We build machine tools and handling gantries, and our axes need a synchronous servo motor with a holding brake and built-in position feedback.
It bolts straight to the machine and drives a coupling, belt or pinion.

1. Torque: 50 N m continuous at standstill, 160 N m peak. Top speed: 4,600 rpm.
2. No fan and no coolant. Some customers add a blower cowl later, so leave fixing points near the flange.
3. Our drives run from 400 to 480 V and hold their DC link at 750 V.
4. With the power off, the shaft must hold 60 N m. A 24 V supply releases it.
5. The position must be known at switch-on. The drive supplies 8 V and reads sine, cosine and serial data through a 12-pin M23 plug.
6. Flange: IEC FF215, spigot 180 j6 and 4 mm high, four 14 mm holes on a 215 mm circle. The M12 bolts are tightened from the motor's side.
7. Shaft end: 38 k6 x 80 mm, closed keyway for a 10 x 8 x 70 key, M12 centre thread.
8. Shaft loads: 1,800 N sideways at the middle of the shaft end, and 500 N pushing inward.
9. The power cable comes from the shaft end of the motor. Its one plug, with an M58 x 1.5 union nut, carries phases, earth, brake and winding temperature.
10. Room: 215 mm wide, 190 mm above the shaft axis, 460 mm behind the flange face.
11. Mass: 50 kg at most, with points for a hoist.
12. Coolant spray and dust: IP65.
13. Volume: 3,000 a year. It is a middle-priced product: cost counts, but a stopped machine costs more.
14. The maker is a motor shop with its own machining, casting and presses. Its lathe takes pieces up to 350 mm long, and its press dies make one part per stroke.

# The design

**What the torque asks of the gap**

Torque, heat and the FF215 bolts set this motor's size. A rotor gap of 93 mm bore and 180 mm length turns 50 N m into a shear of 50 / (2π × 0.0465² × 0.18) = 20 kPa. That is high without a fan, so heat decides. The 160 N m peak is 65 kPa, for short times only.

The bolts sit 76 mm from both centre planes, and an M12 cap head is 18 mm across. The body must leave them free.

**A square body with its corners cut away**

A round tube of 192 mm would clear the bolts. But it leaves only 10 mm outside the 172 mm shield registers, so an M6 thread would have 2 mm of metal on each side. I take a 192 mm square with notched corners. The notch walls stand 65 mm from the centre planes, which gives a bolt head 11 mm where it needs 9. The shield screws get at least 2.9 mm of metal, and the flat top carries the power connector.

The section is constant, so the housing is extruded in 6063-T6, sawn to 310 mm and painted. A round broach cuts the stator seat through its full length. Both ends are then turned from that seat, so seat and registers share one axis.

**Eight poles and the 750 V link**

I compare four poles with eight. A mean of 0.633 T over a pole's 36.5 x 180 mm is 4.16 mWb. Half of that goes through an 11 mm yoke, about 1.05 T. Four poles double that to 2.1 T. Bringing it down to 1.5 T costs some 4 mm of yoke, taken from the 11 mm housing wall or from the slots. Eight poles win, at the price of 307 Hz at top speed.

There are 48 slots. Each phase has four groups of two coils in series, with 7 turns each: 56 turns. At 1,000 rpm that gives 4.44 × 66.7 Hz × 56 × 0.955 × 4.16 mWb = 66 V per phase, or 114 V between lines. At 4,600 rpm it is 524 V, and the link gives 750/√2 = 530 V. More turns would miss the speed; fewer would raise the current.

The constant is about 1.89 N m/A. I allow 30.6 A for 50 N m, because warm magnets weaken. At 138 A the constant would give 260 N m without saturation, so the 160 N m peak leaves room for it.

**Sheets, magnets and skew**

Stator and rotor each have 360 sheets of 0.5 mm M400-50A. The rotor sheet would fit in the stator's bore slug, but our dies make one part per stroke. There are two dies, and the slug is scrap.

Forty NdFeB shells sit in five rows, each turned 1.5° from the next. The five rows divide the 7.5° slot pitch evenly, which smooths the cogging. Skewed stator slots would do the same, but make the coils harder to draw in. One rotor sheet serves all rows, because it has five keyways and each pack uses a different one.

At 4,600 rpm a 33 g magnet pulls outward with 0.033 × 482² × 0.043 = 330 N. Glue and a wound aramid band hold it, at some 33 MPa in a band that bears over 1,000. The band leaves 0.6 mm of clear gap.

**Holding the stack in aluminium**

The stack is 170 mm across and the cold seat 169.75. At 200 °C the housing opens by about 0.7 mm and drops over it. At 110 °C 0.07 mm of grip remains: 29 MPa in the 11 mm wall, or 3.7 MPa on the stack. With friction of 0.1 that holds about 3,000 N m. The plain seat has no shoulder, so the stack lands on a snap ring. A dowel in the bottom wall sets its angle.

**A shaft longer than the lathe**

Coupling, rotor, brake and rear bearing need 428 mm of shaft, and the lathe takes 350. So the shaft is 348 mm long, and a stub carries brake, rear bearing and encoder. The joint's torque is at most the brake's 70 N m; the rear bearing adds some 25 N m of bending and 900 N of thrust. The stub's 28 mm pin is 0.04 mm tight over some 68 mm. Reckoned with the thinner wall under the keyway, that gives about 80 MPa and, with friction of 0.12, 800 N m. A 6 mm cross pin backs it up.

Both pieces are C45. At the coupling keyway, treated as a 33 mm bar, 160 N m and 1,800 N together give about 43 MPa. Tripled for the notches that is 130, and C45 bears some 200 in endless reversal. The key presses on its hub with 8,400 N / (60 × 3 mm²) = 47 MPa, of about 100 allowed.

**Which bearing stays put**

The side load acts 64.5 mm ahead of the front bearing, and the bearings are 310.5 mm apart. The front one carries 1,800 × 375 / 310.5 = 2,174 N, the rear one 374 N. I use a 6209 and a 6206.

Fixing the front bearing would put the thrust on the larger one. But the aluminium housing outgrows the shaft by about 0.3 mm over 80 K, which would open the brake's 0.4 mm gap to 0.7. So the rear bearing is fixed, by a turned steel retainer and a circlip. The front one slides against a wave spring of 400 N, and an O-ring stops its outer ring from creeping.

**Brake, encoder and shields**

The brake is bought: permanent-magnet, 70 N m. At 140 mm across it fits inside the housing, ahead of the rear shield. Outside, it would need a far larger rear cover. A shim sets its gap.

The bought optical absolute encoder sits on a taper in the stub. A small board behind it makes 5 V from the drive's 8 V and drives the serial line.

The shields have solid rims 17 and 18 mm thick. A pressure die would leave pores there, so they are sand-cast in A356 and machined. The thin encoder housing, its cover and the connector body are die-cast in A380.

**Leads and sealing**

Seven leads rise through a window behind the stack: three phases, two for the brake and two for the thermistor. The earth lead starts at a lug on bare housing metal beside the window. All eight loop in the connector's hood, so their contacts reach out of the barrel to be latched into the insert. A moulded rubber gasket lines the window. The connector's rim stands on bare metal, which earths it.

O-rings close the shields, encoder housing, cover and contact insert. A lip seal runs on the 45 mm journal, which needs hardening there.

**Putting it together and opening it again**

1. Wind the stator and drop it into the hot housing from the front.
2. Build the rotor with brake, rear shield and rear bearing, and guide it in from the rear on a fixture.
3. Fit the front shield and seal, then the connector, encoder and covers.

Four long screws free the encoder cover and housing, and two notches take a screwdriver. The shaft seal comes out from the front. The brake comes out to the rear with the rotor, once the power connector is off and the brake's plug is pulled.

**Check against the brief**

- 50 N m continuous: to be tested. The copper loses about 1.5 × 0.25 Ω × 30.6² = 350 W hot, and the housing's four sides have only 0.24 m². Alone they would run over 100 K above the air, so the machine must draw heat through the flange. How much it can take is still to be asked of the buyer; if too little, the stack must grow.
- Blower cowl: met, eight M4 threads in the flange rim.
- 160 N m peak: met for shaft, key and stator grip; the torque itself is to be tested, but first a sum must show that the hot magnets survive the peak current.
- 4,600 rpm on the 750 V link: not assured as wound, and still to be tested. By the sum above it is reached only near no load, with 6 V to spare, which the magnets' tolerance can use up. The coils must go from 7 turns of 8 strands to 6 turns of 9 before release: 524 × 6/7 = 449 V leaves 81 V for the load, but the drive must then give about 36 A at standstill and 161 A at peak, which the buyer hasn't confirmed yet. A slot then holds 54 wires instead of 56, which adds 4% to the copper loss. The model still has the 7 turns of 8 strands. Torque at speed and iron loss in 0.5 mm sheet are open too and must be worked out. The sealed 6209 runs close to its usual limit of about 5,000 rpm, but within it.
- Holding 60 N m, 24 V release: rated 70, but not shown hot, when its magnets weaken. The maker must confirm 60 N m at 110 °C, or a larger brake is needed.
- Position and M23 plug: met in function, but not yet for heat. The board may run at 90 to 100 °C, so it needs parts rated for 125 °C. Its JST GH connectors aren't and must change; the encoder's own limit is to be checked.
- Flange, bolt access and shaft end: met as drawn, with spigot 180 x 4, holes 14 on 215, shaft 38 x 80, keyway 10 x 70 and M12.
- Shaft loads: met for strength. Under constant full thrust plus the spring, the rear bearing is the shorter-lived, at (19.5 / 1.6 kN)³ = 1,800 million turns, or roughly 10,000 h at 3,000 rpm. Whether that is enough is the buyer's to say, and the grease's life when hot must be calculated.
- Power cable and plug: met, M58 x 1.5 facing the shaft end, with eight contacts.
- Room: met, 192 of 215 wide, 167 of 190 above the axis and 411 of 460 behind the flange.
- Mass: met by estimate, stator 20 + rotor 11 + housing and shields 10.5 + brake 3.8 + rest 2.2 = 47.5 kg of 50, with two lifting eyes.
- IP65: to be tested. The lip runs at 11 m/s at top speed and will wear, and the stator dowel's hole goes right through the bottom wall, closed only by the dowel's press fit, which needs sealant.
- Lathe and dies: met, though the 348 mm shaft leaves only 2 mm for facing its blank.
- Cost at 3,000 a year: not costed, which is due before release. The two-piece shaft and the scrapped slugs count against it.

design.py (build123d, millimetres) builds the pieces and their assembly, and ends with product, the parts list, where each made piece names the folder of its shop programs. Its other words: bodies: what moves as one, the first standing still; joins: how the copies of a body hold; joints: a tree, each at 0 in the pose drawn; holds_by: the pair that keeps a setting, or hand, or load; loose: taken away before the rest moves; flexible: thin and springy; cables: drawn only; order: each copy with the way it comes from, and how far; show: about six seconds of the product at work; stands: false if it is held, hung or bolted down; mounted: what a wall, door or bench holds; in_place: wound, tied or threaded where it sits; yearly: how many are made in a year; spec: the ratings, loads, sizes and flows of such a product; drives: what moves each axis; tools: tool points with their payload. Part 1 of 3:

FILE: design.py
"""Permanent-magnet synchronous servo motor: 192 flange, 8 poles, 50 N m, holding brake, absolute encoder.

Pieces round the shaft are built with their axis along Z, which points to the shaft end; their Y is up.
Profiles are lists of (radius, z). Names that end in _X are places along the motor, from the flange face.
"""

from functools import cache
from math import cos, hypot, radians, sin, tan

from build123d import *


# ---------------------------------------------------------------- shop sizes
STOCK, SAND_STOCK = 0.5, 2.5  # on die-cast and on sand-cast faces that are machined
CAST_R = 3  # fillets of the sand castings
DRAFT, CORE_DRAFT = 1, 2
LEAD = 0.5  # lead-in chamfers
PLAY = 0.08  # pilots in their bores
PRESS = 0.04
HOT_PRESS = 0.09  # aluminium rings on the steel shaft, which ease as they warm
SHRINK = 0.25  # the housing goes over the stator at 200 C, and is still 0.07 tight at 110 C
K5, M6 = 0.01, 0.02  # journals over their bearings' bores, and the seat over the brake hub's
PITCH = {2.5: 0.45, 3: 0.5, 4: 0.7, 5: 0.8, 6: 1, 8: 1.25, 12: 1.75}
TAP_DRILL = {2.5: 2.05, 3: 2.5, 4: 3.3, 5: 4.2, 6: 5, 8: 6.8, 12: 10.2}
CLEARANCE = {2.5: 2.9, 3: 3.4, 4: 4.5, 5: 5.5, 6: 6.6}
CAP_HEAD = {2.5: (4.5, 2), 3: (5.5, 2.5), 4: (7, 3), 5: (8.5, 4), 6: (10, 5)}  # ISO 4762: head, key
CORD, CORD_GROOVE_W, CORD_GROOVE_DEPTH = 2, 2.5, 1.6  # O-rings, squeezed by a fifth
GASKET_T, GASKET_FITTED = 1, 0.8  # under the encoder socket
BOX_GASKET_T, GASKET_BED_DEPTH = 2, 1.6  # under the power connector

# ---------------------------------------------------------------- housing
SIDE = 192
AXIS_HEIGHT = SIDE / 2
HOUSING_L = 310
RIB_W, NOTCH_R, BEVEL, EDGE_R = 130, 10, 12, 0.6
GROOVE_AT, GROOVE_W, GROOVE_DEPTH = 39.5, 4.5, 4
REGISTER_D, REGISTER_L = 172, 8
SCREW_NEAR, SCREW_FAR = 58, 78
SIDE_SCREW = (88.5, 46.5)
FRONT_SCREWS = [(i * a, j * b) for a, b in ((SCREW_NEAR, SCREW_FAR), (SCREW_FAR, SCREW_NEAR)) for i in (1, -1) for j in (1, -1)]
REAR_SCREWS = FRONT_SCREWS[:4] + [(SIDE_SCREW[0], j * SIDE_SCREW[1]) for j in (1, -1)]
SHIELD_THREAD_L = 18
DOWEL_AT, DOWEL_D, DOWEL_L, DOWEL_IN = (-SIDE_SCREW[0], -30), 4, 12, 7  # clocks both shields, clear of the flange's cowl holes
INDEX_DOWEL_X = -75  # a third one, in the bottom wall, clocks the stator
DOWEL_SEAT_D = DOWEL_D - 0.02
WINDOW_X, WINDOW_L, WINDOW_W, WINDOW_R = -276, 48, 42, 9  # way for the leads
EARTH_X, EARTH_Y, EARTH_THREAD_L = -245, -24.5, 8.8
EARTH_LAND_D, EARTH_LUG_TURN = 10, -8  # a land in the gasket's bed carries the lug, which points past the connector's boss
GASKET_BED_W, GASKET_BED_R = 69, 4  # a shallow pocket under the power connector, whose rim stands on the bare metal round it

# ---------------------------------------------------------------- front shield: flange IEC 60072 FF215
FLANGE_T, FLANGE_CLIP = 17, 19
SPIGOT_D, SPIGOT_H, RECESS_D, RECESS_FLOOR_D, RECESS_DEPTH = 180, 4, 152, 148, 2
MOUNT_PCD, MOUNT_D = 215, 14
RING_PCD, RING_THREAD_L = 165, 12
COUNTERBORE_D, COUNTERBORE_DEPTH = 14, 8
COWL_HOLE_AT, COWL_THREAD_L = 47, 6
SEAL_D, SEAL_W = 62, 7
FRONT_BEARING = (45, 85, 19)  # 6209
FRONT_BEARING_X = -34
SPRING_H, SPRING_FREE_H, SPRING_T, SPRING_W, SPRING_WAVES = 3, 5.4, 0.8, 6, 4  # 166 N a mm: 400 N cold, 350 N hot
SHAFT_WAY_D, FRONT_HUB_D, WEB_T, RIB_T, RING_T = 48, 97, 6, 6, 6
FRONT_EYE_Y, REAR_EYE_Y, FRONT_EYE_TURN, REAR_EYE_TURN = 35, -57, -43, 35
EYE_D, EYE_WIRE, EYE_CENTRE, EYE_COLLAR_D, EYE_COLLAR_H, EYE_SHANK = 36, 8, 18, 20, 6, 13  # DIN 580 M8
FRONT_EYE_X = -EYE_COLLAR_D / 2  # the collar stays behind the flange face

# ---------------------------------------------------------------- rear shield
REAR_T, REAR_EDGE_R = 18, 1.5
HOUSING_X = -FLANGE_T - HOUSING_L
REAR_FACE_X = HOUSING_X - REAR_T
REAR_BEARING = (30, 62, 16)  # 6206
REAR_HUB_D, REAR_HUB_H, BRAKE_PILOT_D, BRAKE_PCD, BOSS_R = 90, 3, 56, 76, 6.5
PILOT_D, PILOT_BORE, PILOT_L = 102, 94, 6  # for the encoder housing and its cover
LEDGE_HOLE_Y = -89
RETAINER_D, RETAINER_T, RETAINER_BORE = 89, 6, 54
RETAINER_NIP = 0.2  # its flange stands so far off the shield, and clamps a bearing that is 0.12 narrow too

# ---------------------------------------------------------------- stator: 48 slots, two a pole and phase
SHEET_T, SHEETS = 0.5, 360
STACK_L = SHEET_T * SHEETS
STACK_FRONT_X = -65
STACK_X = STACK_FRONT_X - STACK_L
STATOR_D, STATOR_BORE = 170, 93
SLOTS, TOOTH_W, SLOT_MOUTH, SLOT_NECK_R, SLOT_FOOT_R = 48, 3.4, 1.8, 47.5, 71
SLOT_ANGLE = 360 / SLOTS
INDEX_NOTCH_W, INDEX_NOTCH_DEPTH = DOWEL_D + 0.1, 2  # lines the sheets up, and runs over the housing's dowel
STATOR_CLIP_W, STATOR_CLIP_GAP, PLIER_HOLE_D = 5.5, 20, 2  # the ring on which the stack lands
LINER_T, LINER_PLAY, LINER_PROUD = 0.25, 0.05, 3  # liner and wedge are folded from one laminate
WEDGE_AT, WEDGE_LAP = 48.3, 4  # the wedge is a cap whose legs lie inside the liner's; the wire fills 69% of the room that is left
COIL_GROUPS = 12  # each two coils of 7 turns, 8 strands of 1.0; four groups in series are a phase
COIL_FOOT, COIL_GAP_ANGLE = 4, 0.6
OUTER_HEAD = (66, 80, 8, 20)  # end windings: radius from and to, height above the stack from and to
INNER_HEAD = (53, 72, 21, 32)
THERMISTOR_D, THERMISTOR_L, THERMISTOR_ANGLE = 3, 12, 72

# ---------------------------------------------------------------- rotor
POLES, MAGNET_ROWS, ROW_SKEW = 8, 5, 1.5
PACK_SHEETS, PACK_L = SHEETS // MAGNET_ROWS, STACK_L / MAGNET_ROWS  # a bonded pack for each row of magnets
CORE_D, CORE_BORE, CORE_HOLE_D, CORE_HOLE_PCD = 81, 50, 5.5, 63
CORE_KEY, CORE_KEY_H, CORE_KEYWAY_DEPTH = (8, 4, STACK_L), 7, 3.3  # DIN 6885: width, depth in the shaft, length
KEYWAY_POLES = (-3, -2, 0, 2, 3)  # each row has its keyway, under one of these poles and off it by the row's skew
POLE_RIB_H, POLE_RIB_PLAY = 1.2, 0.15  # ribs between the magnets; the play in degrees
ROTOR_D, MAGNET_ARC, MAGNET_CROWN_ARC, MAGNET_EDGE_T, GLUE = 91, 38, 24, 2, 0.05
BAND_T = 0.4
BALANCE_D, BALANCE_T, BALANCE_BORE = 88, 8, CORE_BORE + PRESS - HOT_PRESS

# ---------------------------------------------------------------- shaft: end to DIN 748, 38 k6 x 80
END_D, END_L = 38, 80
CENTRE_THREAD_L, CENTRE_CONE_D = 28, 17  # centre hole DIN 332-D M12
END_KEY = (10, 5, 70)  # keyway DIN 6885: width, depth, length
COLLAR_D, RELIEF_W, RELIEF_DEPTH = 54, 2.5, 0.4
STUB_X = -268  # the lathe takes 350 at most, so the rear end is a shrunk-in stub
STUB_PIN_D, STUB_PIN_L, STUB_COLLAR_D, HUB_SEAT_D, STUB_END_X = 28, 72, 49, 35, -348
STUB_PRESS = 0.04  # pin and bore are ground; the bare shaft's end is heated to 240 C for it
STUB_ROOM, VENT_D = 6, 3  # beyond the pin, and the hole that lets its air out
CROSS_PIN_D, CROSS_PIN_L, CROSS_PIN_Z = 6, 45, 8  # through shaft and stub
HUB_KEY = (10, 5, 28)  # keyway DIN 6885
CLIP_T, CLIP_GROOVE_W = 1.5, 1.6
INSERT_CLIP_T, INSERT_GROOVE_W = 1.75, 1.85
CLIP_GROOVE_D = {35: 33, 30: 28.6, 48: 50.5, STATOR_D: 174}  # DIN 471, DIN 472 and the stator's rings
CONE_D, CONE_L, CONE_TAPER, CONE_THREAD_L = 9.25, 10, 0.1, 23  # encoder taper 1:10

# ---------------------------------------------------------------- brake and encoder
BRAKE_D, BRAKE_BODY_L, BRAKE_GAP, ARMATURE_T = 140, 28, 0.4, 7
BRAKE_HUB_D, BRAKE_HUB_L, BRAKE_HUB_X = 50, 36, -284
SHIM_D, SHIM_T = 45, 0.5  # at each end of the hub, chosen from 0.1 to 1 for each motor: the front one sets the gap with the rotor pressed rearward, the rear one fills up to the circlip
BRAKE_X = HOUSING_X + REAR_HUB_H
BRAKE_PLUG_X, BRAKE_PLUG, BRAKE_PLUG_IN, BRAKE_SOCKET_TOP, BRAKE_SOCKET_WALL = -294.5, (5, 7, 16), 7, 81.5, 1.2  # under the housing's window
RETAINER_X = REAR_FACE_X - RETAINER_NIP
ENCODER_X = RETAINER_X - RETAINER_T
ENCODER_D, ENCODER_L, ENCODER_SHAFT_D, ENCODER_SCREW_X = 56, 36, 14, -368
ARM_PCD, ARM_T, ARM_ANGLE = 66, 1, 15
BOARD_D, BOARD_T, BOARD_HOLE_D, BOARD_BORE, BOARD_POST_H = 60, 1.6, 3.2, 9, 3
BOARD_X = ENCODER_X - ENCODER_L - BOARD_POST_H
BOARD_HOLES = [(19 * i, 13 * j) for i in (1, -1) for j in (1, -1)]
HEADER_AT, HEADER_PITCH, HEADER_H, HEADER_DEPTH = 19, 1.25, 4.2, 4.2  # JST GH, side entry

# ---------------------------------------------------------------- encoder housing, cover and socket
CAN_D, CAN_L = 110, 44
LUG_PITCH, LUG_R, LUG_BLEND = 78.6, 6, 2
LUGS = [(i * LUG_PITCH / 2, j * LUG_PITCH / 2) for i in (1, -1) for j in (1, -1)]
LUG_THREAD_L = 12.5
COVER_D, COVER_H, COVER_FLANGE_T, COVER_WALL, COVER_EDGE_R = 101, 22, 5, 3, 2
COVER_X = REAR_FACE_X - CAN_L
PRY_AT, PRY_W, PRY_R, PRY_DEPTH = 54.5, 10, 3, 1.5  # two notches for a screwdriver under the cover's flange
SOCKET_X, SOCKET_LEAN, PAD_R, PAD_W, PAD_DRAFT = -371, 25, 62, 26, 4
SOCKET_FLANGE, SOCKET_FLANGE_T, SOCKET_PITCH, SOCKET_WAY_D, SOCKET_THREAD_L = 25, 3, 19.8, 19, 7.5  # M23 flange socket
SOCKET_D, SOCKET_NECK_D, SOCKET_FLUTE_R, SOCKET_BORE, SOCKET_H, SOCKET_NOSE_L = 23, 26, 2.6, 17, 42, 21
SOCKET_GASKET_W, SOCKET_GASKET_R = 26, 2.5
SOCKET_CAP_D, SOCKET_CAP_RIM_D, SOCKET_CAP_L, SOCKET_CAP_BAND = 25, 28, 20, 4

# ---------------------------------------------------------------- power connector, built upright on the middle of its foot
BOX_X, BOX_W, BOX_H, BOX_WALL, BOX_CORNER_R = -269.5, 72, 70, 3, 1.5
FOOT_WALL = 4  # the upright walls stand half on the gasket and half on the housing
RIDGE_L, BOX_FRONT_H = 5.5, 22
BOX_SCREW_X, BOX_SCREW_Y, BOX_SEATS, SEAT_L, BOX_BOSS_R, BOX_THREAD_L = 13, 31, (52, 32), 4.5, 4.5, 9
BOX_SCREWS = [(i * BOX_SCREW_X, j * BOX_SCREW_Y, seat) for i, seat in zip((-1, 1), BOX_SEATS) for j in (1, -1)]
SLEEVE_L, SLEEVE_T, SLEEVE_PLAY, EARTH_ROOM_D = 12, 1.2, 0.2, EARTH_LAND_D + 1  # the gasket lines the housing's window
GUARD_X = -279  # behind here the sleeve has a floor, which keeps the leads off the brake's armature
HOOD_REAR_W, HOOD_CORNER_R, HOOD_CROWN_R, HOOD_L = 51, 4, 600, 62
BARREL_D, BARREL_H, BARREL_END, NOSE_D, NOSE_L = 55, 42, 74, 58, 15
NOSE_PITCH = 1.5  # thread M58 for the cable plug's union nut
INSERT_D, INSERT_L, INSERT_DEPTH, THROAT_D, INSERT_KEY_W = 48, 14, 32, 42, 5
PLUG_KEYWAY = (5, 2, 11, 4)  # in the barrel's mouth, over the earth pin: width, depth, length and run-out
POWER_PINS = {"U": (-13, 0), "V": (0, -13), "W": (13, 0), "PE": (0, 13)}
SIGNAL_PINS = {"brake +": (-11, -11), "brake -": (11, -11), "thermistor +": (-9, 15), "thermistor -": (9, 15)}  # they match in one position only
POWER_PIN_D, SIGNAL_PIN_D, PIN_FRONT, PIN_BACK = 6, 2, 13, 10
EARTH_AHEAD = 3  # the earth pin makes first and breaks last
POWER_CAP_D, CAP_WALL, CAP_GRIP, CAP_DIMPLE = 62, 1.5, 0.3, (4, 0.6)
SHAFT_CAP_L, SHAFT_CAP_EDGE_R = 87, 6
SHAFT_CAP_BAND = (8, 16)  # where it grips

# ---------------------------------------------------------------- turned outlines
SEAL_FLOOR = -RECESS_DEPTH - SEAL_W
SPRING_FLOOR = FRONT_BEARING_X + FRONT_BEARING[2] + SPRING_H
FRONT_HUB_END = FRONT_BEARING_X - 1
FRONT_SEAT_R = FRONT_BEARING[1] / 2 + K5  # H6: the outer ring slides
REAR_SEAT_R = REAR_BEARING[1] / 2
REGISTER_R = (REGISTER_D - PLAY) / 2
PILOT_R = (PILOT_D - PLAY) / 2
REGISTER_GROOVE, PILOT_GROOVE, INSERT_GROOVE = 2.5, 1.5, 4  # from the shoulder to the O-ring's groove


def polar(radius, angle):
    return radius * cos(radians(angle)), radius * sin(radians(angle))


def slope(angle):
    return tan(radians(angle))


END_R, JOURNAL_R, CORE_SEAT_R = (END_D + K5) / 2, (FRONT_BEARING[0] + K5) / 2, (CORE_BORE + PRESS) / 2
COLLAR_X = STACK_FRONT_X + BALANCE_T
STUB_PIN_R, HUB_SEAT_R, REAR_JOURNAL_R = (STUB_PIN_D + STUB_PRESS) / 2, (HUB_SEAT_D + M6) / 2, (REAR_BEARING[0] + K5) / 2
HUB_Z, BEARING_Z, STUB_END_Z = (x - STUB_X for x in (BRAKE_HUB_X + SHIM_T, HOUSING_X, STUB_END_X))
STUB_CLIPS = [(HUB_SEAT_D, HUB_Z - BRAKE_HUB_L - 2 * SHIM_T), (REAR_BEARING[0], BEARING_Z - REAR_BEARING[2])]
HUB_KEY_Z = HUB_Z - SHIM_T - BRAKE_HUB_L / 2


# ================================================================ helpers
def turned(profile, rounds=()):
    """The solid that a closed profile sweeps about Z; rounds: (radius, corners) to fillet."""
    with BuildPart() as solid:
        with BuildSketch(Plane.XZ) as section:
            Polygon(*profile, align=None)
            for radius, corners in rounds:
                fillet([section.vertices().sort_by_distance((*corner, 0))[0] for corner in corners], radius)
        revolve(axis=Axis.Z)
    return solid.part


def ring(inner, outer, z0, z1):
    return turned([(inner, z0), (outer, z0), (outer, z1), (inner, z1)])


def drafted(sketch, z0, z1, angle):
    """The sketch, laid at z0 and narrowing toward z1."""
    prism = Solid.extrude(Pos(0, 0, z0) * sketch.faces()[0], (0, 0, z1 - z0))
    return prism.draft(prism.faces().sort_by(Axis.Z)[1:-1], Plane((0, 0, z0), z_dir=(0, 0, z1 - z0)), angle)


def drill_depth(d, thread_l):
    return thread_l + 2 * PITCH[d]


def drilled(d, depth):
    """A blind hole down from z = 0, with the drill's point."""
    return turned([(0, 1), (d / 2, 1), (d / 2, -depth), (0, -depth - d / 2 / slope(59))])


def tapped(d, thread_l):
    """A blind tapped hole down from z = 0: the thread, plain at its major diameter, then the core hole."""
    core, depth = TAP_DRILL[d] / 2, drill_depth(d, thread_l)
    return turned([(0, 1), (d / 2, 1), (d / 2, -thread_l), (core, -thread_l), (core, -depth), (0, -depth - core / slope(59))])


def cord_groove(bore, shoulder, way, land):
    """The O-ring's groove in a pilot that stands toward way."""
    return ring(bore / 2 - CORD_GROOVE_DEPTH, bore / 2 + 1, shoulder + way * land, shoulder + way * (land + CORD_GROOVE_W))


def relief(r, shoulder, way):
    """Grinding relief between a journal of radius r and its shoulder; the journal lies toward way."""
    return ring(r - RELIEF_DEPTH, r + 1, shoulder, shoulder + way * RELIEF_W)


def keyway(r, size, middle):
    """A closed keyway on top of a journal of radius r."""
    width, depth, length = size
    with BuildPart() as cutter:
        with BuildSketch(Plane((0, r - depth, middle), x_dir=(0, 0, 1), z_dir=(0, 1, 0))):
            SlotOverall(length, width)
        extrude(amount=depth + 1)
    return cutter.part


def facing(origin, way):
    return Plane(origin, z_dir=way).location


def cap_screw(d, length):
    head, key = CAP_HEAD[d]
    tip = 0.12 * d if d < 6 else 0.6
    with BuildPart() as screw:
        add(turned([(0, -length), (d / 2 - tip, -length), (d / 2, tip - length), (d / 2, 0), (head / 2, 0), (head / 2, 0.9 * d), (0.45 * head, d), (0, d)]))
        with BuildSketch(Plane.XY.offset(d)):
            RegularPolygon(key / 2, 6, major_radius=False)
        extrude(amount=-0.55 * d, mode=Mode.SUBTRACT)
    return screw.part


# ================================================================ housing
def cross_outline(grow=0):
    """The square with its four corners notched, so that a key reaches the flange's bolts."""
    with BuildSketch() as outline:
        Rectangle(SIDE + 2 * grow, RIB_W + 2 * grow)
        Rectangle(RIB_W + 2 * grow, SIDE + 2 * grow)
        fillet(outline.vertices().sort_by_distance((0, 0, 0))[:4], NOTCH_R - grow)
    return outline.sketch


def rib_corners(sketch):
    return sketch.vertices().sort_by_distance((0, 0, 0))[-8:]


def housing_section():
    with BuildSketch() as section:
        add(cross_outline())
        chamfer(rib_corners(section), BEVEL)
        with PolarLocations(SIDE / 2, 4), Locations((0, GROOVE_AT), (0, -GROOVE_AT)):
            Rectangle(2 * GROOVE_DEPTH, GROOVE_W, mode=Mode.SUBTRACT)
        fillet([v for v in section.vertices() if max(abs(v.X), abs(v.Y)) > RIB_W / 2 + NOTCH_R + 1], EDGE_R)
    return section.sketch


HOUSING_BORE = STATOR_D - SHRINK
HOUSING_MOUTH = [(REGISTER_D / 2 + LEAD, 0), (REGISTER_D / 2, 3 * LEAD), (REGISTER_D / 2, REGISTER_L + 1), (REGISTER_D / 2 - 4, REGISTER_L + 9)]
STATOR_GROOVE = (STACK_X - HOUSING_X - CLIP_GROOVE_W, STACK_X - HOUSING_X)


def make_housing():
    """Extruded tube; z = 0 is its rear end."""
    with BuildPart() as housing:
        with BuildSketch():
            add(housing_section())
            Circle(HOUSING_BORE / 2, mode=Mode.SUBTRACT)
        extrude(amount=HOUSING_L)
        add(turned([(0, 0), *HOUSING_MOUTH, *[(r, HOUSING_L - z) for r, z in HOUSING_MOUTH[::-1]], (0, HOUSING_L)]), mode=Mode.SUBTRACT)
        add(ring(STATOR_BORE / 2, CLIP_GROOVE_D[STATOR_D] / 2, *STATOR_GROOVE), mode=Mode.SUBTRACT)
        for z, way, screws in ((HOUSING_L, 1, FRONT_SCREWS), (0, -1, REAR_SCREWS)):
            with Locations(*[facing((x, y, z), (0, 0, way)) for x, y in screws]):
                add(tapped(6, SHIELD_THREAD_L), mode=Mode.SUBTRACT)
            with Locations(facing((*DOWEL_AT, z), (0, 0, way))):
                add(drilled(DOWEL_SEAT_D, DOWEL_IN + 2), mode=Mode.SUBTRACT)
        with Locations(facing((0, -SIDE / 2, INDEX_DOWEL_X - HOUSING_X), (0, -1, 0))):
            Hole(DOWEL_SEAT_D / 2, SIDE / 8)
        with BuildSketch(Plane((0, SIDE / 2, BOX_X - HOUSING_X), x_dir=(0, 0, 1), z_dir=(0, 1, 0))):
            RectangleRounded(GASKET_BED_W, GASKET_BED_W, GASKET_BED_R)
            with Locations((EARTH_X - BOX_X, EARTH_Y)):
                Circle(EARTH_LAND_D / 2, mode=Mode.SUBTRACT)
        extrude(amount=-GASKET_BED_DEPTH, mode=Mode.SUBTRACT)
        with BuildSketch(Plane((0, SIDE / 2, WINDOW_X - HOUSING_X), x_dir=(0, 0, 1), z_dir=(0, 1, 0))):
            RectangleRounded(WINDOW_L, WINDOW_W, WINDOW_R)
        extrude(amount=-SIDE / 8, mode=Mode.SUBTRACT)
        with Locations(*[facing((y, SIDE / 2 - GASKET_BED_DEPTH, BOX_X + x - HOUSING_X), (0, 1, 0)) for x, y, _ in BOX_SCREWS]):
            add(tapped(4, BOX_THREAD_L), mode=Mode.SUBTRACT)
        with Locations(facing((EARTH_Y, SIDE / 2, EARTH_X - HOUSING_X), (0, 1, 0))):
            add(tapped(5, EARTH_THREAD_L), mode=Mode.SUBTRACT)
    return housing.part


# ================================================================ shields
def shield_pockets(hub_r, boss_at, boss_to, boss_r, mouth, floor):
    """Eight pockets between hub, register ring, ribs and the bosses on the diagonals."""
    with BuildSketch() as plan:
        Circle(REGISTER_D / 2 - RING_T)
        Circle(hub_r, mode=Mode.SUBTRACT)
        with PolarLocations(0, 4, angular_range=180):
            Rectangle(SIDE, RIB_T, mode=Mode.SUBTRACT)
        with PolarLocations((boss_at + boss_to) / 2, 4, 45):
            SlotCenterToCenter(abs(boss_to - boss_at), 2 * boss_r, mode=Mode.SUBTRACT)
        fillet([v for v in plan.vertices() if abs(Vector(v).length - hypot(boss_at, boss_r)) > 0.01], CAST_R + 1)
    pocket = drafted(plan.faces().sort_by_distance((*polar(REGISTER_D / 3, 22.5), 0))[0], mouth, floor, CORE_DRAFT)
    pocket = pocket.fillet(CAST_R, pocket.faces().sort_by(Axis.Z)[-1 if floor > mouth else 0].edges())
    return [Rot(0, 0, 90 * k) * hand for k in range(4) for hand in (pocket, pocket.mirror(Plane.XZ))]


def flange_outline(grow=0):
    with BuildSketch() as outline:
        Rectangle(SIDE + 2 * grow, SIDE + 2 * grow)
        chamfer(outline.vertices(), FLANGE_CLIP + grow * slope(30))
    return outline.sketch


FRONT_FACE = [(SIDE, 0), (SPIGOT_D / 2, 0), (SPIGOT_D / 2, SPIGOT_H - LEAD), (SPIGOT_D / 2 - LEAD, SPIGOT_H), (RECESS_D / 2, SPIGOT_H), (RECESS_FLOOR_D / 2, -RECESS_DEPTH),
              (SEAL_D / 2 + LEAD, -RECESS_DEPTH), (SEAL_D / 2, -RECESS_DEPTH - 2 * LEAD), (SEAL_D / 2, SEAL_FLOOR), (SHAFT_WAY_D / 2, SEAL_FLOOR)]
FRONT_SEAT = [(FRONT_HUB_D / 2 + 1, FRONT_HUB_END), (FRONT_SEAT_R + LEAD, FRONT_HUB_END), (FRONT_SEAT_R, FRONT_HUB_END + LEAD), (FRONT_SEAT_R, SPRING_FLOOR), (SHAFT_WAY_D / 2, SPRING_FLOOR)]
FRONT_BEARING_MIDDLE = FRONT_BEARING_X + FRONT_BEARING[2] / 2
CREEP_GROOVE = (FRONT_SEAT_R + CORD_GROOVE_DEPTH, FRONT_BEARING_MIDDLE - CORD_GROOVE_W / 2, FRONT_BEARING_MIDDLE + CORD_GROOVE_W / 2)  # its O-ring keeps the outer ring from creeping round
REGISTER = [(SIDE, 0), (REGISTER_R, 0), (REGISTER_R, REGISTER_L - 2 * LEAD), (REGISTER_R - LEAD, REGISTER_L), (REGISTER_D / 2 - RING_T - 1, REGISTER_L)]
PILOT = [(PILOT_R, 0), (PILOT_R, PILOT_L - 2 * LEAD), (PILOT_R - LEAD, PILOT_L), (PILOT_BORE / 2 - 1, PILOT_L)]
MOUNT_HOLES = [polar(MOUNT_PCD / 2, 45 + 90 * k) for k in range(4)]
RING_HOLES = [polar(RING_PCD / 2, 45 + 90 * k) for k in range(4)]
BRAKE_SCREWS = [polar(BRAKE_PCD / 2, 90 * k) for k in range(4)]
COWL_HOLES = [(Rot(0, 0, 90 * k) * Pos(j * COWL_HOLE_AT, SIDE / 2, -FLANGE_T / 2)).position for k in range(4) for j in (1, -1)]
COWL_WAYS = [(*polar(1, 90 + 90 * k), 0) for k in range(4) for _ in (1, -1)]


def sand_cone(r, z0, z1, way):
    """A drafted wall with stock on radius r, from its root z0 to its free end z1; way is 1 on an outside, -1 in a bore."""
    return [(r + way * (SAND_STOCK + abs(z1 - z0) * slope(CORE_DRAFT)), z0), (r + way * SAND_STOCK, z1)]


@cache
def front_shield_casting():
    """Both shields are solid at the rim, too thick for a pressure die: they are sand castings."""
    face, back, top, floor = SAND_STOCK, -FLANGE_T - SAND_STOCK, SPIGOT_H + SAND_STOCK, SAND_STOCK - RECESS_DEPTH
    register_end, hub_end, seat_floor = back - REGISTER_L, FRONT_HUB_END - SAND_STOCK, SPRING_FLOOR - SAND_STOCK
    ring_in, hub, lean = REGISTER_D / 2 - RING_T, FRONT_HUB_D / 2, 0.3
    with BuildPart() as casting:
        for end in (face, back):
            add(drafted(flange_outline(SAND_STOCK + lean), floor, end, 1.5 * DRAFT))
        add(turned([(0, face), *sand_cone(SPIGOT_D / 2, face, top, 1), (0, top)]))
        add(turned([*sand_cone(REGISTER_R, back, register_end, 1), (ring_in + 2 * lean, register_end), (ring_in + lean, back)]))
        add(turned([(0, back), (hub - lean, back), (hub - 3 * lean, hub_end), (0, hub_end)]))
        add(turned([(0, top), *sand_cone(RECESS_FLOOR_D / 2, floor, top, -1)[::-1], *sand_cone(SHAFT_WAY_D / 2, floor, seat_floor, -1),
                    *sand_cone(FRONT_SEAT_R, seat_floor, hub_end, -1), (0, hub_end)]), mode=Mode.SUBTRACT)
        add(shield_pockets(hub, RING_PCD / 2, SIDE / 2, 8, back, -RECESS_DEPTH - WEB_T), mode=Mode.SUBTRACT)
    return casting.part


def make_front_shield():
    """z = 0 is the flange face. Spigot 180 j6, four holes of 14 on 215."""
    with BuildPart() as shield:
        add(front_shield_casting())
        extrude(flange_outline(), SIDE, both=True, mode=Mode.INTERSECT)
        add(turned([*FRONT_FACE, *FRONT_SEAT[::-1], (FRONT_SEAT[0][0], -SIDE), (0, -SIDE), (0, SIDE), (SIDE, SIDE)]), mode=Mode.SUBTRACT)
        add(turned([(r, -FLANGE_T - z) for r, z in [*REGISTER, (REGISTER[-1][0], SIDE), (SIDE, SIDE)]]), mode=Mode.SUBTRACT)
        add([cord_groove(REGISTER_D, -FLANGE_T, -1, REGISTER_GROOVE), ring(SHAFT_WAY_D / 2, *CREEP_GROOVE)], mode=Mode.SUBTRACT)
        with Locations(*MOUNT_HOLES):
            Hole(MOUNT_D / 2)
        with Locations(*FRONT_SCREWS):
            CounterBoreHole(CLEARANCE[6] / 2, COUNTERBORE_D / 2, COUNTERBORE_DEPTH)
        with Locations(*[(x, y, SPIGOT_H) for x, y in RING_HOLES]):
            add(tapped(8, RING_THREAD_L), mode=Mode.SUBTRACT)
        with Locations(*map(facing, COWL_HOLES, COWL_WAYS)):
            add(tapped(4, COWL_THREAD_L), mode=Mode.SUBTRACT)
        with Locations(facing((FRONT_EYE_Y, SIDE / 2, FRONT_EYE_X), (0, 1, 0))):
            add(tapped(8, EYE_SHANK + 2), mode=Mode.SUBTRACT)
        with Locations(facing((*DOWEL_AT, -FLANGE_T), (0, 0, -1))):
            add(drilled(DOWEL_D + 0.1, DOWEL_L - DOWEL_IN + 1), mode=Mode.SUBTRACT)
    return shield.part


REAR_SEAT = [(PILOT_BORE / 2 - 1, -REAR_T), (REAR_SEAT_R + LEAD, -REAR_T), (REAR_SEAT_R, LEAD - REAR_T), (REAR_SEAT_R, 0), (BRAKE_PILOT_D / 2, 0),
             (BRAKE_PILOT_D / 2, REAR_HUB_H - LEAD), (BRAKE_PILOT_D / 2 + LEAD, REAR_HUB_H)]


@cache
def rear_shield_casting():
    face, outer, rib_top = SAND_STOCK, -REAR_T - SAND_STOCK, REAR_HUB_H + SAND_STOCK
    register_end, pilot_end = face + REGISTER_L, outer - PILOT_L
    ring_in, lean = REGISTER_D / 2 - RING_T, 0.3
    with BuildPart() as casting:
        add(drafted(cross_outline(SAND_STOCK + lean), outer, face, 1.5 * DRAFT))
        add(turned([(0, face), *sand_cone(REGISTER_R, face, register_end, 1), (ring_in + 2 * lean, register_end), (ring_in + lean, rib_top), (0, rib_top)]))
        add(turned([*sand_cone(PILOT_R, outer, pilot_end, 1), *sand_cone(PILOT_BORE / 2, outer, pilot_end, -1)[::-1]]))
        add(turned([(0, outer), *sand_cone(BRAKE_PILOT_D / 2, outer, rib_top, -1), (0, rib_top)]), mode=Mode.SUBTRACT)
        add(shield_pockets(REAR_HUB_D / 2, hypot(*LUGS[0]), BRAKE_PCD / 2, BOSS_R, rib_top, WEB_T - REAR_T), mode=Mode.SUBTRACT)
    return casting.part


def rear_outline():
    with BuildSketch() as outline:
        add(cross_outline())
        fillet(rib_corners(outline), REAR_EDGE_R)
    return outline.sketch


def make_rear_shield():
    """z = 0 is the face on the housing."""
    bore, hub_face = PILOT_BORE / 2, REGISTER_D / 2 - RING_T + 1
    with BuildPart() as shield:
        add(rear_shield_casting())
        extrude(rear_outline(), SIDE, both=True, mode=Mode.INTERSECT)
        add(turned([*REGISTER[:-1], (hub_face, REGISTER_L), (hub_face, REAR_HUB_H), *REAR_SEAT[:0:-1], (bore, -REAR_T), (bore, -REAR_T - PILOT_L),
                    *[(r, -REAR_T - z) for r, z in PILOT[-2::-1]], (SIDE, -REAR_T), (SIDE, -SIDE), (0, -SIDE), (0, SIDE), (SIDE, SIDE)]), mode=Mode.SUBTRACT)
        add(cord_groove(REGISTER_D, 0, 1, REGISTER_GROOVE), mode=Mode.SUBTRACT)
        add(cord_groove(PILOT_D, -REAR_T, -1, PILOT_GROOVE), mode=Mode.SUBTRACT)
        with Locations(*REAR_SCREWS, *BRAKE_SCREWS):
            Hole(CLEARANCE[6] / 2)
        with Locations(*[facing((x, y, -REAR_T), (0, 0, -1)) for x, y in LUGS]):
            add(tapped(4, LUG_THREAD_L), mode=Mode.SUBTRACT)
        with Locations(facing((REAR_EYE_Y, SIDE / 2, -REAR_T / 2), (0, 1, 0))):
            add(tapped(8, EYE_SHANK + 2), mode=Mode.SUBTRACT)
        with Locations(facing((LEDGE_HOLE_Y, RIB_W / 2, -REAR_T / 2), (0, 1, 0))):
            add(tapped(4, COWL_THREAD_L), mode=Mode.SUBTRACT)
        with Locations(DOWEL_AT):
            add(drilled(DOWEL_D + 0.1, DOWEL_L - DOWEL_IN + 1), mode=Mode.SUBTRACT)
    return shield.part


ARM_SCREWS = [polar(ARM_PCD / 2, ARM_ANGLE + 120 * k) for k in range(3)]
RETAINER_NOSE, RETAINER_NOSE_R = REAR_T - REAR_BEARING[2] + RETAINER_NIP, REAR_SEAT_R - PLAY / 2
RETAINER = [(RETAINER_NOSE_R - LEAD, RETAINER_NOSE), (RETAINER_NOSE_R, RETAINER_NOSE - LEAD), (RETAINER_NOSE_R, 0), (RETAINER_D / 2 - LEAD, 0), (RETAINER_D / 2, -LEAD), (RETAINER_D / 2, -RETAINER_T)]


def make_bearing_retainer():
    """Clamps the rear bearing's outer ring and carries the encoder's torque arm."""
    with BuildPart() as retainer:
        add(turned([(RETAINER_BORE / 2, RETAINER_NOSE), *RETAINER, (RETAINER_BORE / 2, -RETAINER_T)]))
        with Locations(*BRAKE_SCREWS):
            Hole(CLEARANCE[6] / 2)
        with Locations(*ARM_SCREWS):
            Hole(3 / 2)
    return retainer.part


# ================================================================ stator
def slot_radius(at, inset):
    """Of the circle that touches both flanks of a slot, that far from the axis."""
    return at * sin(radians(SLOT_ANGLE / 2)) - TOOTH_W / 2 - inset


def slot_side(start, inset):
    """Where a slot's flank begins, where it meets the round foot, and that foot's radius."""
    half = SLOT_ANGLE / 2
    foot = slot_radius(SLOT_FOOT_R, inset)
    x, y = polar(foot, 90 + half)
    return (start, y - (SLOT_FOOT_R + x - start) * slope(half)), (SLOT_FOOT_R + x, y), foot


def slot_face(start, inset=0):
    """A slot between parallel teeth, on the X axis."""
    (x0, y0), (x1, y1), foot = slot_side(start, inset)
    with BuildSketch() as slot:
        with BuildLine():
            Polyline((x1, y1), (x0, y0), (x0, -y0), (x1, -y1))
            ThreePointArc((x1, -y1), (SLOT_FOOT_R + foot, 0), (x1, y1))
        make_face()
    return slot.sketch


def make_stator_sheet():
    with BuildPart() as sheet:
        with BuildSketch():
            Circle(STATOR_D / 2)
            Circle(STATOR_BORE / 2, mode=Mode.SUBTRACT)
            with PolarLocations(0, SLOTS, SLOT_ANGLE / 2):
                add(slot_face(SLOT_NECK_R), mode=Mode.SUBTRACT)
            with PolarLocations(STATOR_BORE / 2, SLOTS, SLOT_ANGLE / 2):
                Rectangle(4, SLOT_MOUTH, mode=Mode.SUBTRACT)
            with Locations((0, -STATOR_D / 2)):
                RectangleRounded(INDEX_NOTCH_W, 2 * INDEX_NOTCH_DEPTH, LEAD, mode=Mode.SUBTRACT)
        extrude(amount=SHEET_T)
    return sheet.part


LINER_L = STACK_L + 2 * LINER_PROUD
WEDGE_INSET = LINER_PLAY + LINER_T + GLUE / 2
COIL_R = WEDGE_AT + WEDGE_LAP + 2 * GLUE
# Outer radius and angle of the fold, and the length of each leg. The liner's legs end under the tooth tips.
LINER_FOLD = (slot_radius(SLOT_FOOT_R, LINER_PLAY), 180 + SLOT_ANGLE, (SLOT_FOOT_R - SLOT_NECK_R) * cos(radians(SLOT_ANGLE / 2)) - 3 * GLUE)
WEDGE_FOLD = (slot_radius(WEDGE_AT, WEDGE_INSET), 180 - SLOT_ANGLE, WEDGE_LAP)


def folded(radius, angle, leg):
    """A strip of laminate folded to a U about the origin, with its crown toward X."""
    reach = Vector(polar(leg, 90 + angle / 2))
    with BuildPart() as strip:
        with BuildSketch():
            with BuildLine():
                for r in (radius, radius - LINER_T):
                    ThreePointArc(polar(r, -angle / 2), (r, 0), polar(r, angle / 2))
                outer, inner = Vector(polar(radius, angle / 2)), Vector(polar(radius - LINER_T, angle / 2))
                for way in (1, -1):
                    Polyline(*[(p.X, way * p.Y) for p in (outer, outer + reach, inner + reach, inner)])
            make_face()
        extrude(amount=LINER_L)
    return strip.part


def make_slot_liner():
    return folded(*LINER_FOLD)


def make_slot_wedge():
    return folded(*WEDGE_FOLD)


def coil_group(head, leg):
    """Two concentric coils over 5 and 7 slots, centred on X; z = 0 is the middle of the stack."""
    r0, r1, h0, h1 = head
    reach = 4 * SLOT_ANGLE - COIL_GAP_ANGLE
    leg_angle = 2 * (SLOT_ANGLE - COIL_GAP_ANGLE)
    with BuildPart() as end:
        for start in (-reach, reach - leg_angle):
            with BuildSketch(Plane.XZ.rotated((0, 0, start))) as section:
                with Locations((0, STACK_L / 2)):
                    Polygon(*leg, align=None)
                fillet(section.vertices().group_by(Axis.Y)[-1], 5)
            revolve(axis=Axis.Z, revolution_arc=leg_angle)
        with BuildSketch(Plane.XZ.rotated((0, 0, leg_angle - reach))):
            with Locations(((r0 + r1) / 2, STACK_L / 2 + (h0 + h1) / 2)):
                RectangleRounded(r1 - r0 - 0.4, h1 - h0 - 0.4, 5)
        revolve(axis=Axis.Z, revolution_arc=2 * (reach - leg_angle))
    with BuildPart() as coils:
        with BuildSketch():
            with Locations(*[Rot(0, 0, k * SLOT_ANGLE) for k in (-3.5, -2.5, 2.5, 3.5)]):
                add(slot_face(COIL_R + GLUE, LINER_PLAY + LINER_T + GLUE))
        extrude(amount=STACK_L / 2 + COIL_FOOT, both=True)
        with BuildSketch():
            with Locations(*[Rot(0, 0, k * SLOT_ANGLE) for k in (-3.5, -2.5, 2.5, 3.5)]):
                add(slot_face(WEDGE_AT - 2 * GLUE, WEDGE_INSET + LINER_T + GLUE))
        extrude(amount=LINER_L / 2, both=True)
        add([end.part, end.part.mirror(Plane.XY)])
    return coils.part


def make_outer_coil():
    _, r1, _, h1 = OUTER_HEAD
    return coil_group(OUTER_HEAD, [(COIL_R, COIL_FOOT), (SLOT_FOOT_R + 4, COIL_FOOT), (r1, COIL_FOOT + 4), (r1, h1), (COIL_R + 8, h1), (COIL_R, COIL_FOOT + 4)])


def make_inner_coil():
    r0, r1, h0, h1 = INNER_HEAD
    under, below = OUTER_HEAD[0] - 1, OUTER_HEAD[2] - 1
    return coil_group(INNER_HEAD, [(COIL_R, COIL_FOOT), (SLOT_FOOT_R + 3, COIL_FOOT), (SLOT_FOOT_R + 3, below), (under + 3, below), (under, below + 3), (under, h0 - 2),
                                   (under + 2, h0), (r1, h0 + 2), (r1, h1), (r0, h1), (r0, below + 3), (COIL_R, below)])


def make_thermistor():
    with BuildPart() as bead:
        Cylinder(THERMISTOR_D / 2, THERMISTOR_L)
        fillet(bead.edges().sort_by(Axis.Z)[0], 1)
    return bead.part


# ================================================================ rotor
SHAFT_FRONT = [(END_R - 1, END_L), (END_R, END_L - 1), (END_R, 0), (JOURNAL_R - LEAD, 0), (JOURNAL_R, -3 * LEAD), (JOURNAL_R, FRONT_BEARING_X),
               (COLLAR_D / 2 - LEAD, FRONT_BEARING_X), (COLLAR_D / 2, FRONT_BEARING_X - LEAD), (COLLAR_D / 2, COLLAR_X)]
SHAFT_REAR = [(STUB_COLLAR_D / 2 - LEAD, STUB_X), (STUB_COLLAR_D / 2, STUB_X + LEAD), (STUB_COLLAR_D / 2, STACK_X - BALANCE_T - 2), (CORE_SEAT_R, STACK_X - BALANCE_T), (CORE_SEAT_R, COLLAR_X)]
SHAFT_BORE = [(STUB_PIN_D / 2 + 1, STUB_X), (STUB_PIN_D / 2, STUB_X + 1 / slope(30)), (STUB_PIN_D / 2, STUB_X + STUB_PIN_L + STUB_ROOM)]
SHAFT_RELIEFS = [(END_R, 0, 1), (JOURNAL_R, FRONT_BEARING_X, 1), (CORE_SEAT_R, COLLAR_X, -1)]
STACK_MIDDLE_X = STACK_X + STACK_L / 2
CROSS_PIN_X, VENT_X = STUB_X + CROSS_PIN_Z, STUB_X + STUB_PIN_L + STUB_ROOM / 2


def make_shaft():
    """z = 0 is the shoulder, level with the flange face."""
    mouth = CENTRE_CONE_D / 2
    with BuildPart() as shaft:
        add(turned([(0, END_L), *SHAFT_FRONT, *SHAFT_REAR[::-1], *SHAFT_BORE, (0, SHAFT_BORE[-1][1])]))
        add([relief(*groove) for groove in SHAFT_RELIEFS], mode=Mode.SUBTRACT)
        with Locations((0, 0, END_L)):
            add([tapped(12, CENTRE_THREAD_L), turned([(0, 0), (mouth, 0), (0, -mouth / slope(30))])], mode=Mode.SUBTRACT)
        add(keyway(END_D / 2, END_KEY, END_L / 2), mode=Mode.SUBTRACT)
        add(keyway(CORE_BORE / 2, CORE_KEY, STACK_MIDDLE_X), mode=Mode.SUBTRACT)
        with Locations(facing((0, 0, CROSS_PIN_X), (0, 1, 0))):
            Hole(CROSS_PIN_D / 2)
        with Locations(facing((0, 0, VENT_X), (0, 1, 0))):
            Cylinder(VENT_D / 2, CORE_BORE / 2, align=(Align.CENTER, Align.CENTER, Align.MIN), mode=Mode.SUBTRACT)
    return shaft.part


STUB_FRONT = [(STUB_PIN_R - LEAD, STUB_PIN_L), (STUB_PIN_R, STUB_PIN_L - 4 * LEAD), (STUB_PIN_R, 0), (STUB_COLLAR_D / 2, 0), (STUB_COLLAR_D / 2, HUB_Z)]
STUB_REAR = [(REAR_JOURNAL_R - LEAD, STUB_END_Z), (REAR_JOURNAL_R, STUB_END_Z + 1), (REAR_JOURNAL_R, BEARING_Z), (HUB_SEAT_R - LEAD, BEARING_Z), (HUB_SEAT_R, BEARING_Z + LEAD), (HUB_SEAT_R, HUB_Z)]
STUB_CONE = [(CONE_D / 2, STUB_END_Z), ((CONE_D - (CONE_L + 1) * CONE_TAPER) / 2, STUB_END_Z + CONE_L + 1)]
STUB_RELIEFS = [(STUB_PIN_R, 0, 1), (HUB_SEAT_R, HUB_Z, -1), (REAR_JOURNAL_R, BEARING_Z, -1)]


def make_shaft_stub():
    """Slimmer than the rotor's bore, so that it goes into the bare shaft."""
    with BuildPart() as stub:
        add(turned([(0, STUB_PIN_L), *STUB_FRONT, *STUB_REAR[::-1], *STUB_CONE, (0, STUB_CONE[-1][1])]))
        add([relief(*groove) for groove in STUB_RELIEFS], mode=Mode.SUBTRACT)
        for d, z in STUB_CLIPS:
            add(ring(CLIP_GROOVE_D[d] / 2, d, z - CLIP_GROOVE_W, z), mode=Mode.SUBTRACT)
        add(keyway(HUB_SEAT_D / 2, HUB_KEY, HUB_KEY_Z), mode=Mode.SUBTRACT)
        with Locations(facing((0, 0, STUB_END_Z), (0, 0, -1))):
            add(tapped(4, CONE_THREAD_L), mode=Mode.SUBTRACT)
        with Locations(facing((0, 0, CROSS_PIN_Z), (0, 1, 0))):
            Hole(CROSS_PIN_D / 2)
    return stub.part


POLE_ANGLE = 360 / POLES
POLE_RIB_ARC = POLE_ANGLE - MAGNET_ARC - 2 * POLE_RIB_PLAY
KEYWAY_ANGLES = [pole * POLE_ANGLE - (row - MAGNET_ROWS // 2) * ROW_SKEW for row, pole in enumerate(KEYWAY_POLES)]
CORE_HOLES = [polar(CORE_HOLE_PCD / 2, pole * POLE_ANGLE) for pole in range(1 - POLES // 2, 1 + POLES // 2) if pole not in KEYWAY_POLES]


def make_rotor_sheet():
    """Ribs place the magnets."""
    rib = [polar(r, way * POLE_RIB_ARC / 2) for r, way in ((CORE_D / 2 - 1, -1), (CORE_D / 2 + POLE_RIB_H, -1), (CORE_D / 2 + POLE_RIB_H, 1), (CORE_D / 2 - 1, 1))]
    with BuildPart() as sheet:
        with BuildSketch():
            Circle(CORE_D / 2)
            with PolarLocations(0, POLES, POLE_ANGLE / 2):
                Polygon(*rib, align=None)
            Circle(CORE_BORE / 2, mode=Mode.SUBTRACT)
            with Locations(*[Rot(0, 0, angle) * Pos(CORE_BORE / 2) for angle in KEYWAY_ANGLES]):
                Rectangle(2 * CORE_KEYWAY_DEPTH, CORE_KEY[0] + PRESS, mode=Mode.SUBTRACT)
            with Locations(*CORE_HOLES):
                Circle(CORE_HOLE_D / 2, mode=Mode.SUBTRACT)
        extrude(amount=SHEET_T)
    return sheet.part


def make_magnet():
    """A shell on the X axis, thinned toward its edges against cogging."""
    inner, outer, edge, crown = CORE_D / 2 + GLUE, ROTOR_D / 2, MAGNET_ARC / 2, MAGNET_CROWN_ARC / 2
    with BuildPart() as magnet:
        with BuildSketch():
            with BuildLine():
                ThreePointArc(polar(inner, -edge), (inner, 0), polar(inner, edge))
                ThreePointArc(polar(outer, -crown), (outer, 0), polar(outer, crown))
                for way in (1, -1):
                    Polyline(polar(inner, way * edge), polar(inner + MAGNET_EDGE_T, way * edge), polar(outer, way * crown))
            make_face()
        extrude(amount=PACK_L - 2 * GLUE)
    return magnet.part


def make_rotor_band():
    with BuildPart() as band:
        add(ring(ROTOR_D / 2 + GLUE, ROTOR_D / 2 + BAND_T, 0, STACK_L))
    return band.part


def make_balance_ring():
    """Pressed up against the stack, and spot-drilled as each rotor needs."""
    with BuildPart() as balance:
        add(ring(BALANCE_BORE / 2, BALANCE_D / 2, 0, BALANCE_T))
        chamfer(balance.edges().filter_by(GeomType.CIRCLE), LEAD)
    return balance.part


# ================================================================ encoder housing and cover
def lugged_outline(d, lug_r):
    with BuildSketch() as outline:
        Circle(d / 2)
        with Locations(*LUGS):
            Circle(lug_r)
        fillet([v for v in outline.vertices() if abs(Vector(v).length - d / 2) < 0.01 and abs(v.Y) > 1], LUG_BLEND)
    return outline.sketch


SOCKET_WAY = (*polar(1, 90 + SOCKET_LEAN), 0)
PAD = Plane((*polar(PAD_R, 90 + SOCKET_LEAN), SOCKET_X - REAR_FACE_X), x_dir=(0, 0, 1), z_dir=SOCKET_WAY)
SOCKET_SCREWS = [(i * SOCKET_PITCH / 2, j * SOCKET_PITCH / 2) for i in (1, -1) for j in (1, -1)]

CAN_MOUTH = [(PILOT_D / 2 + LEAD, 0), (PILOT_D / 2, 2 * LEAD), (PILOT_D / 2, PILOT_L + 1), (PILOT_D / 2 - 1.5, PILOT_L + 4)]
CAN_WAIST_R = PILOT_D / 2 - 1


def socket_core():
    """The cored way for the socket's tail."""
    return PAD * turned([(0, STOCK), (SOCKET_WAY_D / 2 + 0.5, STOCK), (SOCKET_WAY_D / 2, -15), (0, -15)])


def can_core():
    mouth = PILOT_D / 2 - 0.3
    return turned([(0, STOCK), (mouth, STOCK), (CAN_WAIST_R, -CAN_L / 2), (mouth, -CAN_L - STOCK), (0, -CAN_L - STOCK)])


def lug_cores():
    """Pins from both halves of the die, which meet at the waist; the holes are drilled to size."""
    root = (CLEARANCE[4] - STOCK) / 2
    pin = turned([(0, STOCK), (root, STOCK), (root - CAN_L / 2 * slope(DRAFT), -CAN_L / 2), (root, -CAN_L - STOCK), (0, -CAN_L - STOCK)])
    return [Pos(x, y) * pin for x, y in LUGS]


@cache
def encoder_housing_casting():
    pad_h = 12
    with BuildSketch() as pad_foot:
        RectangleRounded(*[PAD_W + 2 * pad_h * slope(PAD_DRAFT)] * 2, 3)
    with BuildPart() as casting:
        add(drafted(lugged_outline(CAN_D, LUG_R), STOCK, -CAN_L - STOCK, DRAFT))
        add(PAD * drafted(pad_foot.sketch, -pad_h, STOCK, PAD_DRAFT))
        add([can_core(), socket_core(), *lug_cores()], mode=Mode.SUBTRACT)
    return casting.part


def make_encoder_housing():
    """z = 0 lies on the rear shield."""
    with BuildPart() as can:
        add(encoder_housing_casting())
        for z, way in ((0, -1), (-CAN_L, 1)):
            add(turned([(r, z + way * h) for r, h in [(0, -1), (CAN_D, -1), (CAN_D, 0), *CAN_MOUTH, (0, CAN_MOUTH[-1][1])]]), mode=Mode.SUBTRACT)
        with Locations(*LUGS):
            Hole(CLEARANCE[4] / 2)
        with Locations(PAD):
            Box(2 * PAD_W, 2 * PAD_W, 2, align=(Align.CENTER, Align.CENTER, Align.MIN), mode=Mode.SUBTRACT)
            with Locations(*SOCKET_SCREWS):
                add(tapped(2.5, SOCKET_THREAD_L), mode=Mode.SUBTRACT)
    return can.part


@cache
def encoder_cover_casting():
    shrunk = CAN_L * slope(DRAFT)
    top, crown, inside = -COVER_H, COVER_D / 2 - (COVER_H - COVER_FLANGE_T) * slope(DRAFT), COVER_D / 2 - COVER_WALL
    floor = (inside - (COVER_H + PILOT_L) * slope(1.5), top + COVER_WALL)
    with BuildPart() as casting:
        add(drafted(lugged_outline(CAN_D - 2 * shrunk, LUG_R - shrunk), STOCK, -COVER_FLANGE_T, 2 * DRAFT))
        add(turned([(0, top), (crown, top), (COVER_D / 2, -COVER_FLANGE_T), (COVER_D / 2, STOCK), (PILOT_R + STOCK + 0.2, STOCK), (PILOT_R + STOCK, PILOT_L + STOCK), (0, PILOT_L + STOCK)],
                   [(COVER_EDGE_R, [(crown, top)])]))
        add(turned([(0, floor[1]), floor, (inside, PILOT_L + STOCK), (0, PILOT_L + STOCK)], [(1.5, [floor])]), mode=Mode.SUBTRACT)
    return casting.part


def make_encoder_cover():
    """z = 0 lies on the encoder housing."""
    with BuildPart() as cover:
        add(encoder_cover_casting())
        add(turned([(CAN_D, 0), *PILOT, (PILOT[-1][0], COVER_H), (CAN_D, COVER_H)]), mode=Mode.SUBTRACT)
        add(cord_groove(PILOT_D, 0, 1, PILOT_GROOVE), mode=Mode.SUBTRACT)
        with Locations(*LUGS):
            Hole(CLEARANCE[4] / 2)
        with BuildSketch():
            with Locations((0, PRY_AT), (0, -PRY_AT)):
                SlotOverall(PRY_W, 2 * PRY_R)
        extrude(amount=-PRY_DEPTH, mode=Mode.SUBTRACT)
    return cover.part


def make_socket_gasket():
    with BuildPart() as gasket:
        with BuildSketch():
            RectangleRounded(SOCKET_GASKET_W, SOCKET_GASKET_W, SOCKET_GASKET_R)
            Circle(SOCKET_WAY_D / 2, mode=Mode.SUBTRACT)
            with Locations(*SOCKET_SCREWS):
                Circle(CLEARANCE[2.5] / 2, mode=Mode.SUBTRACT)
        extrude(amount=GASKET_T)
    return gasket.part


def make_data_board():
    """Regulator and RS-485 line driver, on the encoder's back."""
    with BuildPart() as board:
        with BuildSketch():
            Circle(BOARD_D / 2)
            Circle(BOARD_BORE / 2, mode=Mode.SUBTRACT)
            with Locations(*BOARD_HOLES):
                Circle(BOARD_HOLE_D / 2, mode=Mode.SUBTRACT)
        extrude(amount=BOARD_T)
    return board.part


# ================================================================ power connector
BARREL = Plane((0, 0, BARREL_H), x_dir=(0, 1, 0), z_dir=(1, 0, 0))
RIDGE_X = RIDGE_L - BOX_W / 2
INSERT_Z = BARREL_END - INSERT_DEPTH
BARREL_BORE = [(INSERT_D / 2 + LEAD, BARREL_END), (INSERT_D / 2, BARREL_END - 2 * LEAD), (INSERT_D / 2, INSERT_Z), (THROAT_D / 2 - 1, INSERT_Z)]


def ledge(shift):
    """All below the sloping shoulders with their screw seats, moved down and back by shift."""
    fall = (BOX_H - BOX_FRONT_H) / (BOX_W / 2 - RIDGE_X)
    line = [(-BOX_W, BOX_H), (RIDGE_X, BOX_H)]
    for x, seat in zip((-BOX_SCREW_X, BOX_SCREW_X), BOX_SEATS):
        line += [(x - SEAT_L - LEAD, BOX_H - (x - SEAT_L - LEAD - RIDGE_X) * fall), (x - SEAT_L, seat), (RIDGE_X + (BOX_H - seat) / fall, seat)]
    line += [(BOX_W / 2 + 10, BOX_FRONT_H - 10 * fall), (BOX_W / 2 + 10, -10), (-BOX_W, -10)]
    with BuildPart() as wedge:
        with BuildSketch(Plane.XZ):
            Polygon(*[(x - shift, z - shift) for x, z in line], align=None)
        extrude(amount=BOX_W, both=True)
    return wedge.part


def arch(x, half, top, crown_r, corner_r):
    """A section of the hood: leaning sides, two corner arcs and a crown, all tangent."""
    centre = Vector(0, top - crown_r)
    turn = 30 if crown_r == corner_r else Vector(0, 1).get_angle(Vector(half - corner_r, ((crown_r - corner_r) ** 2 - (half - corner_r) ** 2) ** 0.5))
    corner = centre + Vector(polar(crown_r - corner_r, 90 - turn))
    side, middle, shoulder = (corner + Vector(polar(corner_r, a)) for a in (DRAFT, (DRAFT + 90 - turn) / 2, 90 - turn))
    foot = Vector(side.X + (side.Y + 2) * slope(DRAFT), -2)
    right, left = ([(way * p.X, p.Y) for p in (foot, side, middle, shoulder)] for way in (1, -1))
    with BuildSketch(Plane.YZ.offset(x)) as section:
        with BuildLine():
            Polyline(left[1], left[0], right[0], right[1])
            ThreePointArc(*right[1:])
            ThreePointArc(right[3], (0, top), left[3])
            ThreePointArc(*left[:0:-1])
        make_face()
    return section.sketch


def hood(wall):
    """Flows from square at the ridge to round at the barrel."""
    r = BARREL_D / 2 - wall
    square = arch(RIDGE_X - wall, HOOD_REAR_W / 2 - wall, BOX_H - wall, HOOD_CROWN_R, HOOD_CORNER_R - wall / 2)
    round_ = arch(RIDGE_X + HOOD_L, r, BARREL_H + r, r, r)
    with BuildPart() as body:
        loft([square, round_], ruled=True)
        extrude(round_, 10)
    return body.part


def box_front():
    """All before the front wall, which leans forward so that the lower die draws from it."""
    return Plane((BOX_W / 2, 0, BARREL_H), z_dir=(1, 0, -slope(DRAFT))) * Solid.make_box(4 * BOX_W, 4 * BOX_W, BOX_W, Plane((-2 * BOX_W, -2 * BOX_W, 0)))


def box_block(wall, lean):
    with BuildSketch() as foot:
        with Locations((-wall / 8 if wall else 2, 0)):
            RectangleRounded(BOX_W - 2.25 * wall if wall else BOX_W + 4, BOX_W - 2 * wall, BOX_CORNER_R + wall / 2)
    return drafted(foot.sketch, -STOCK, BOX_H + 1, lean)
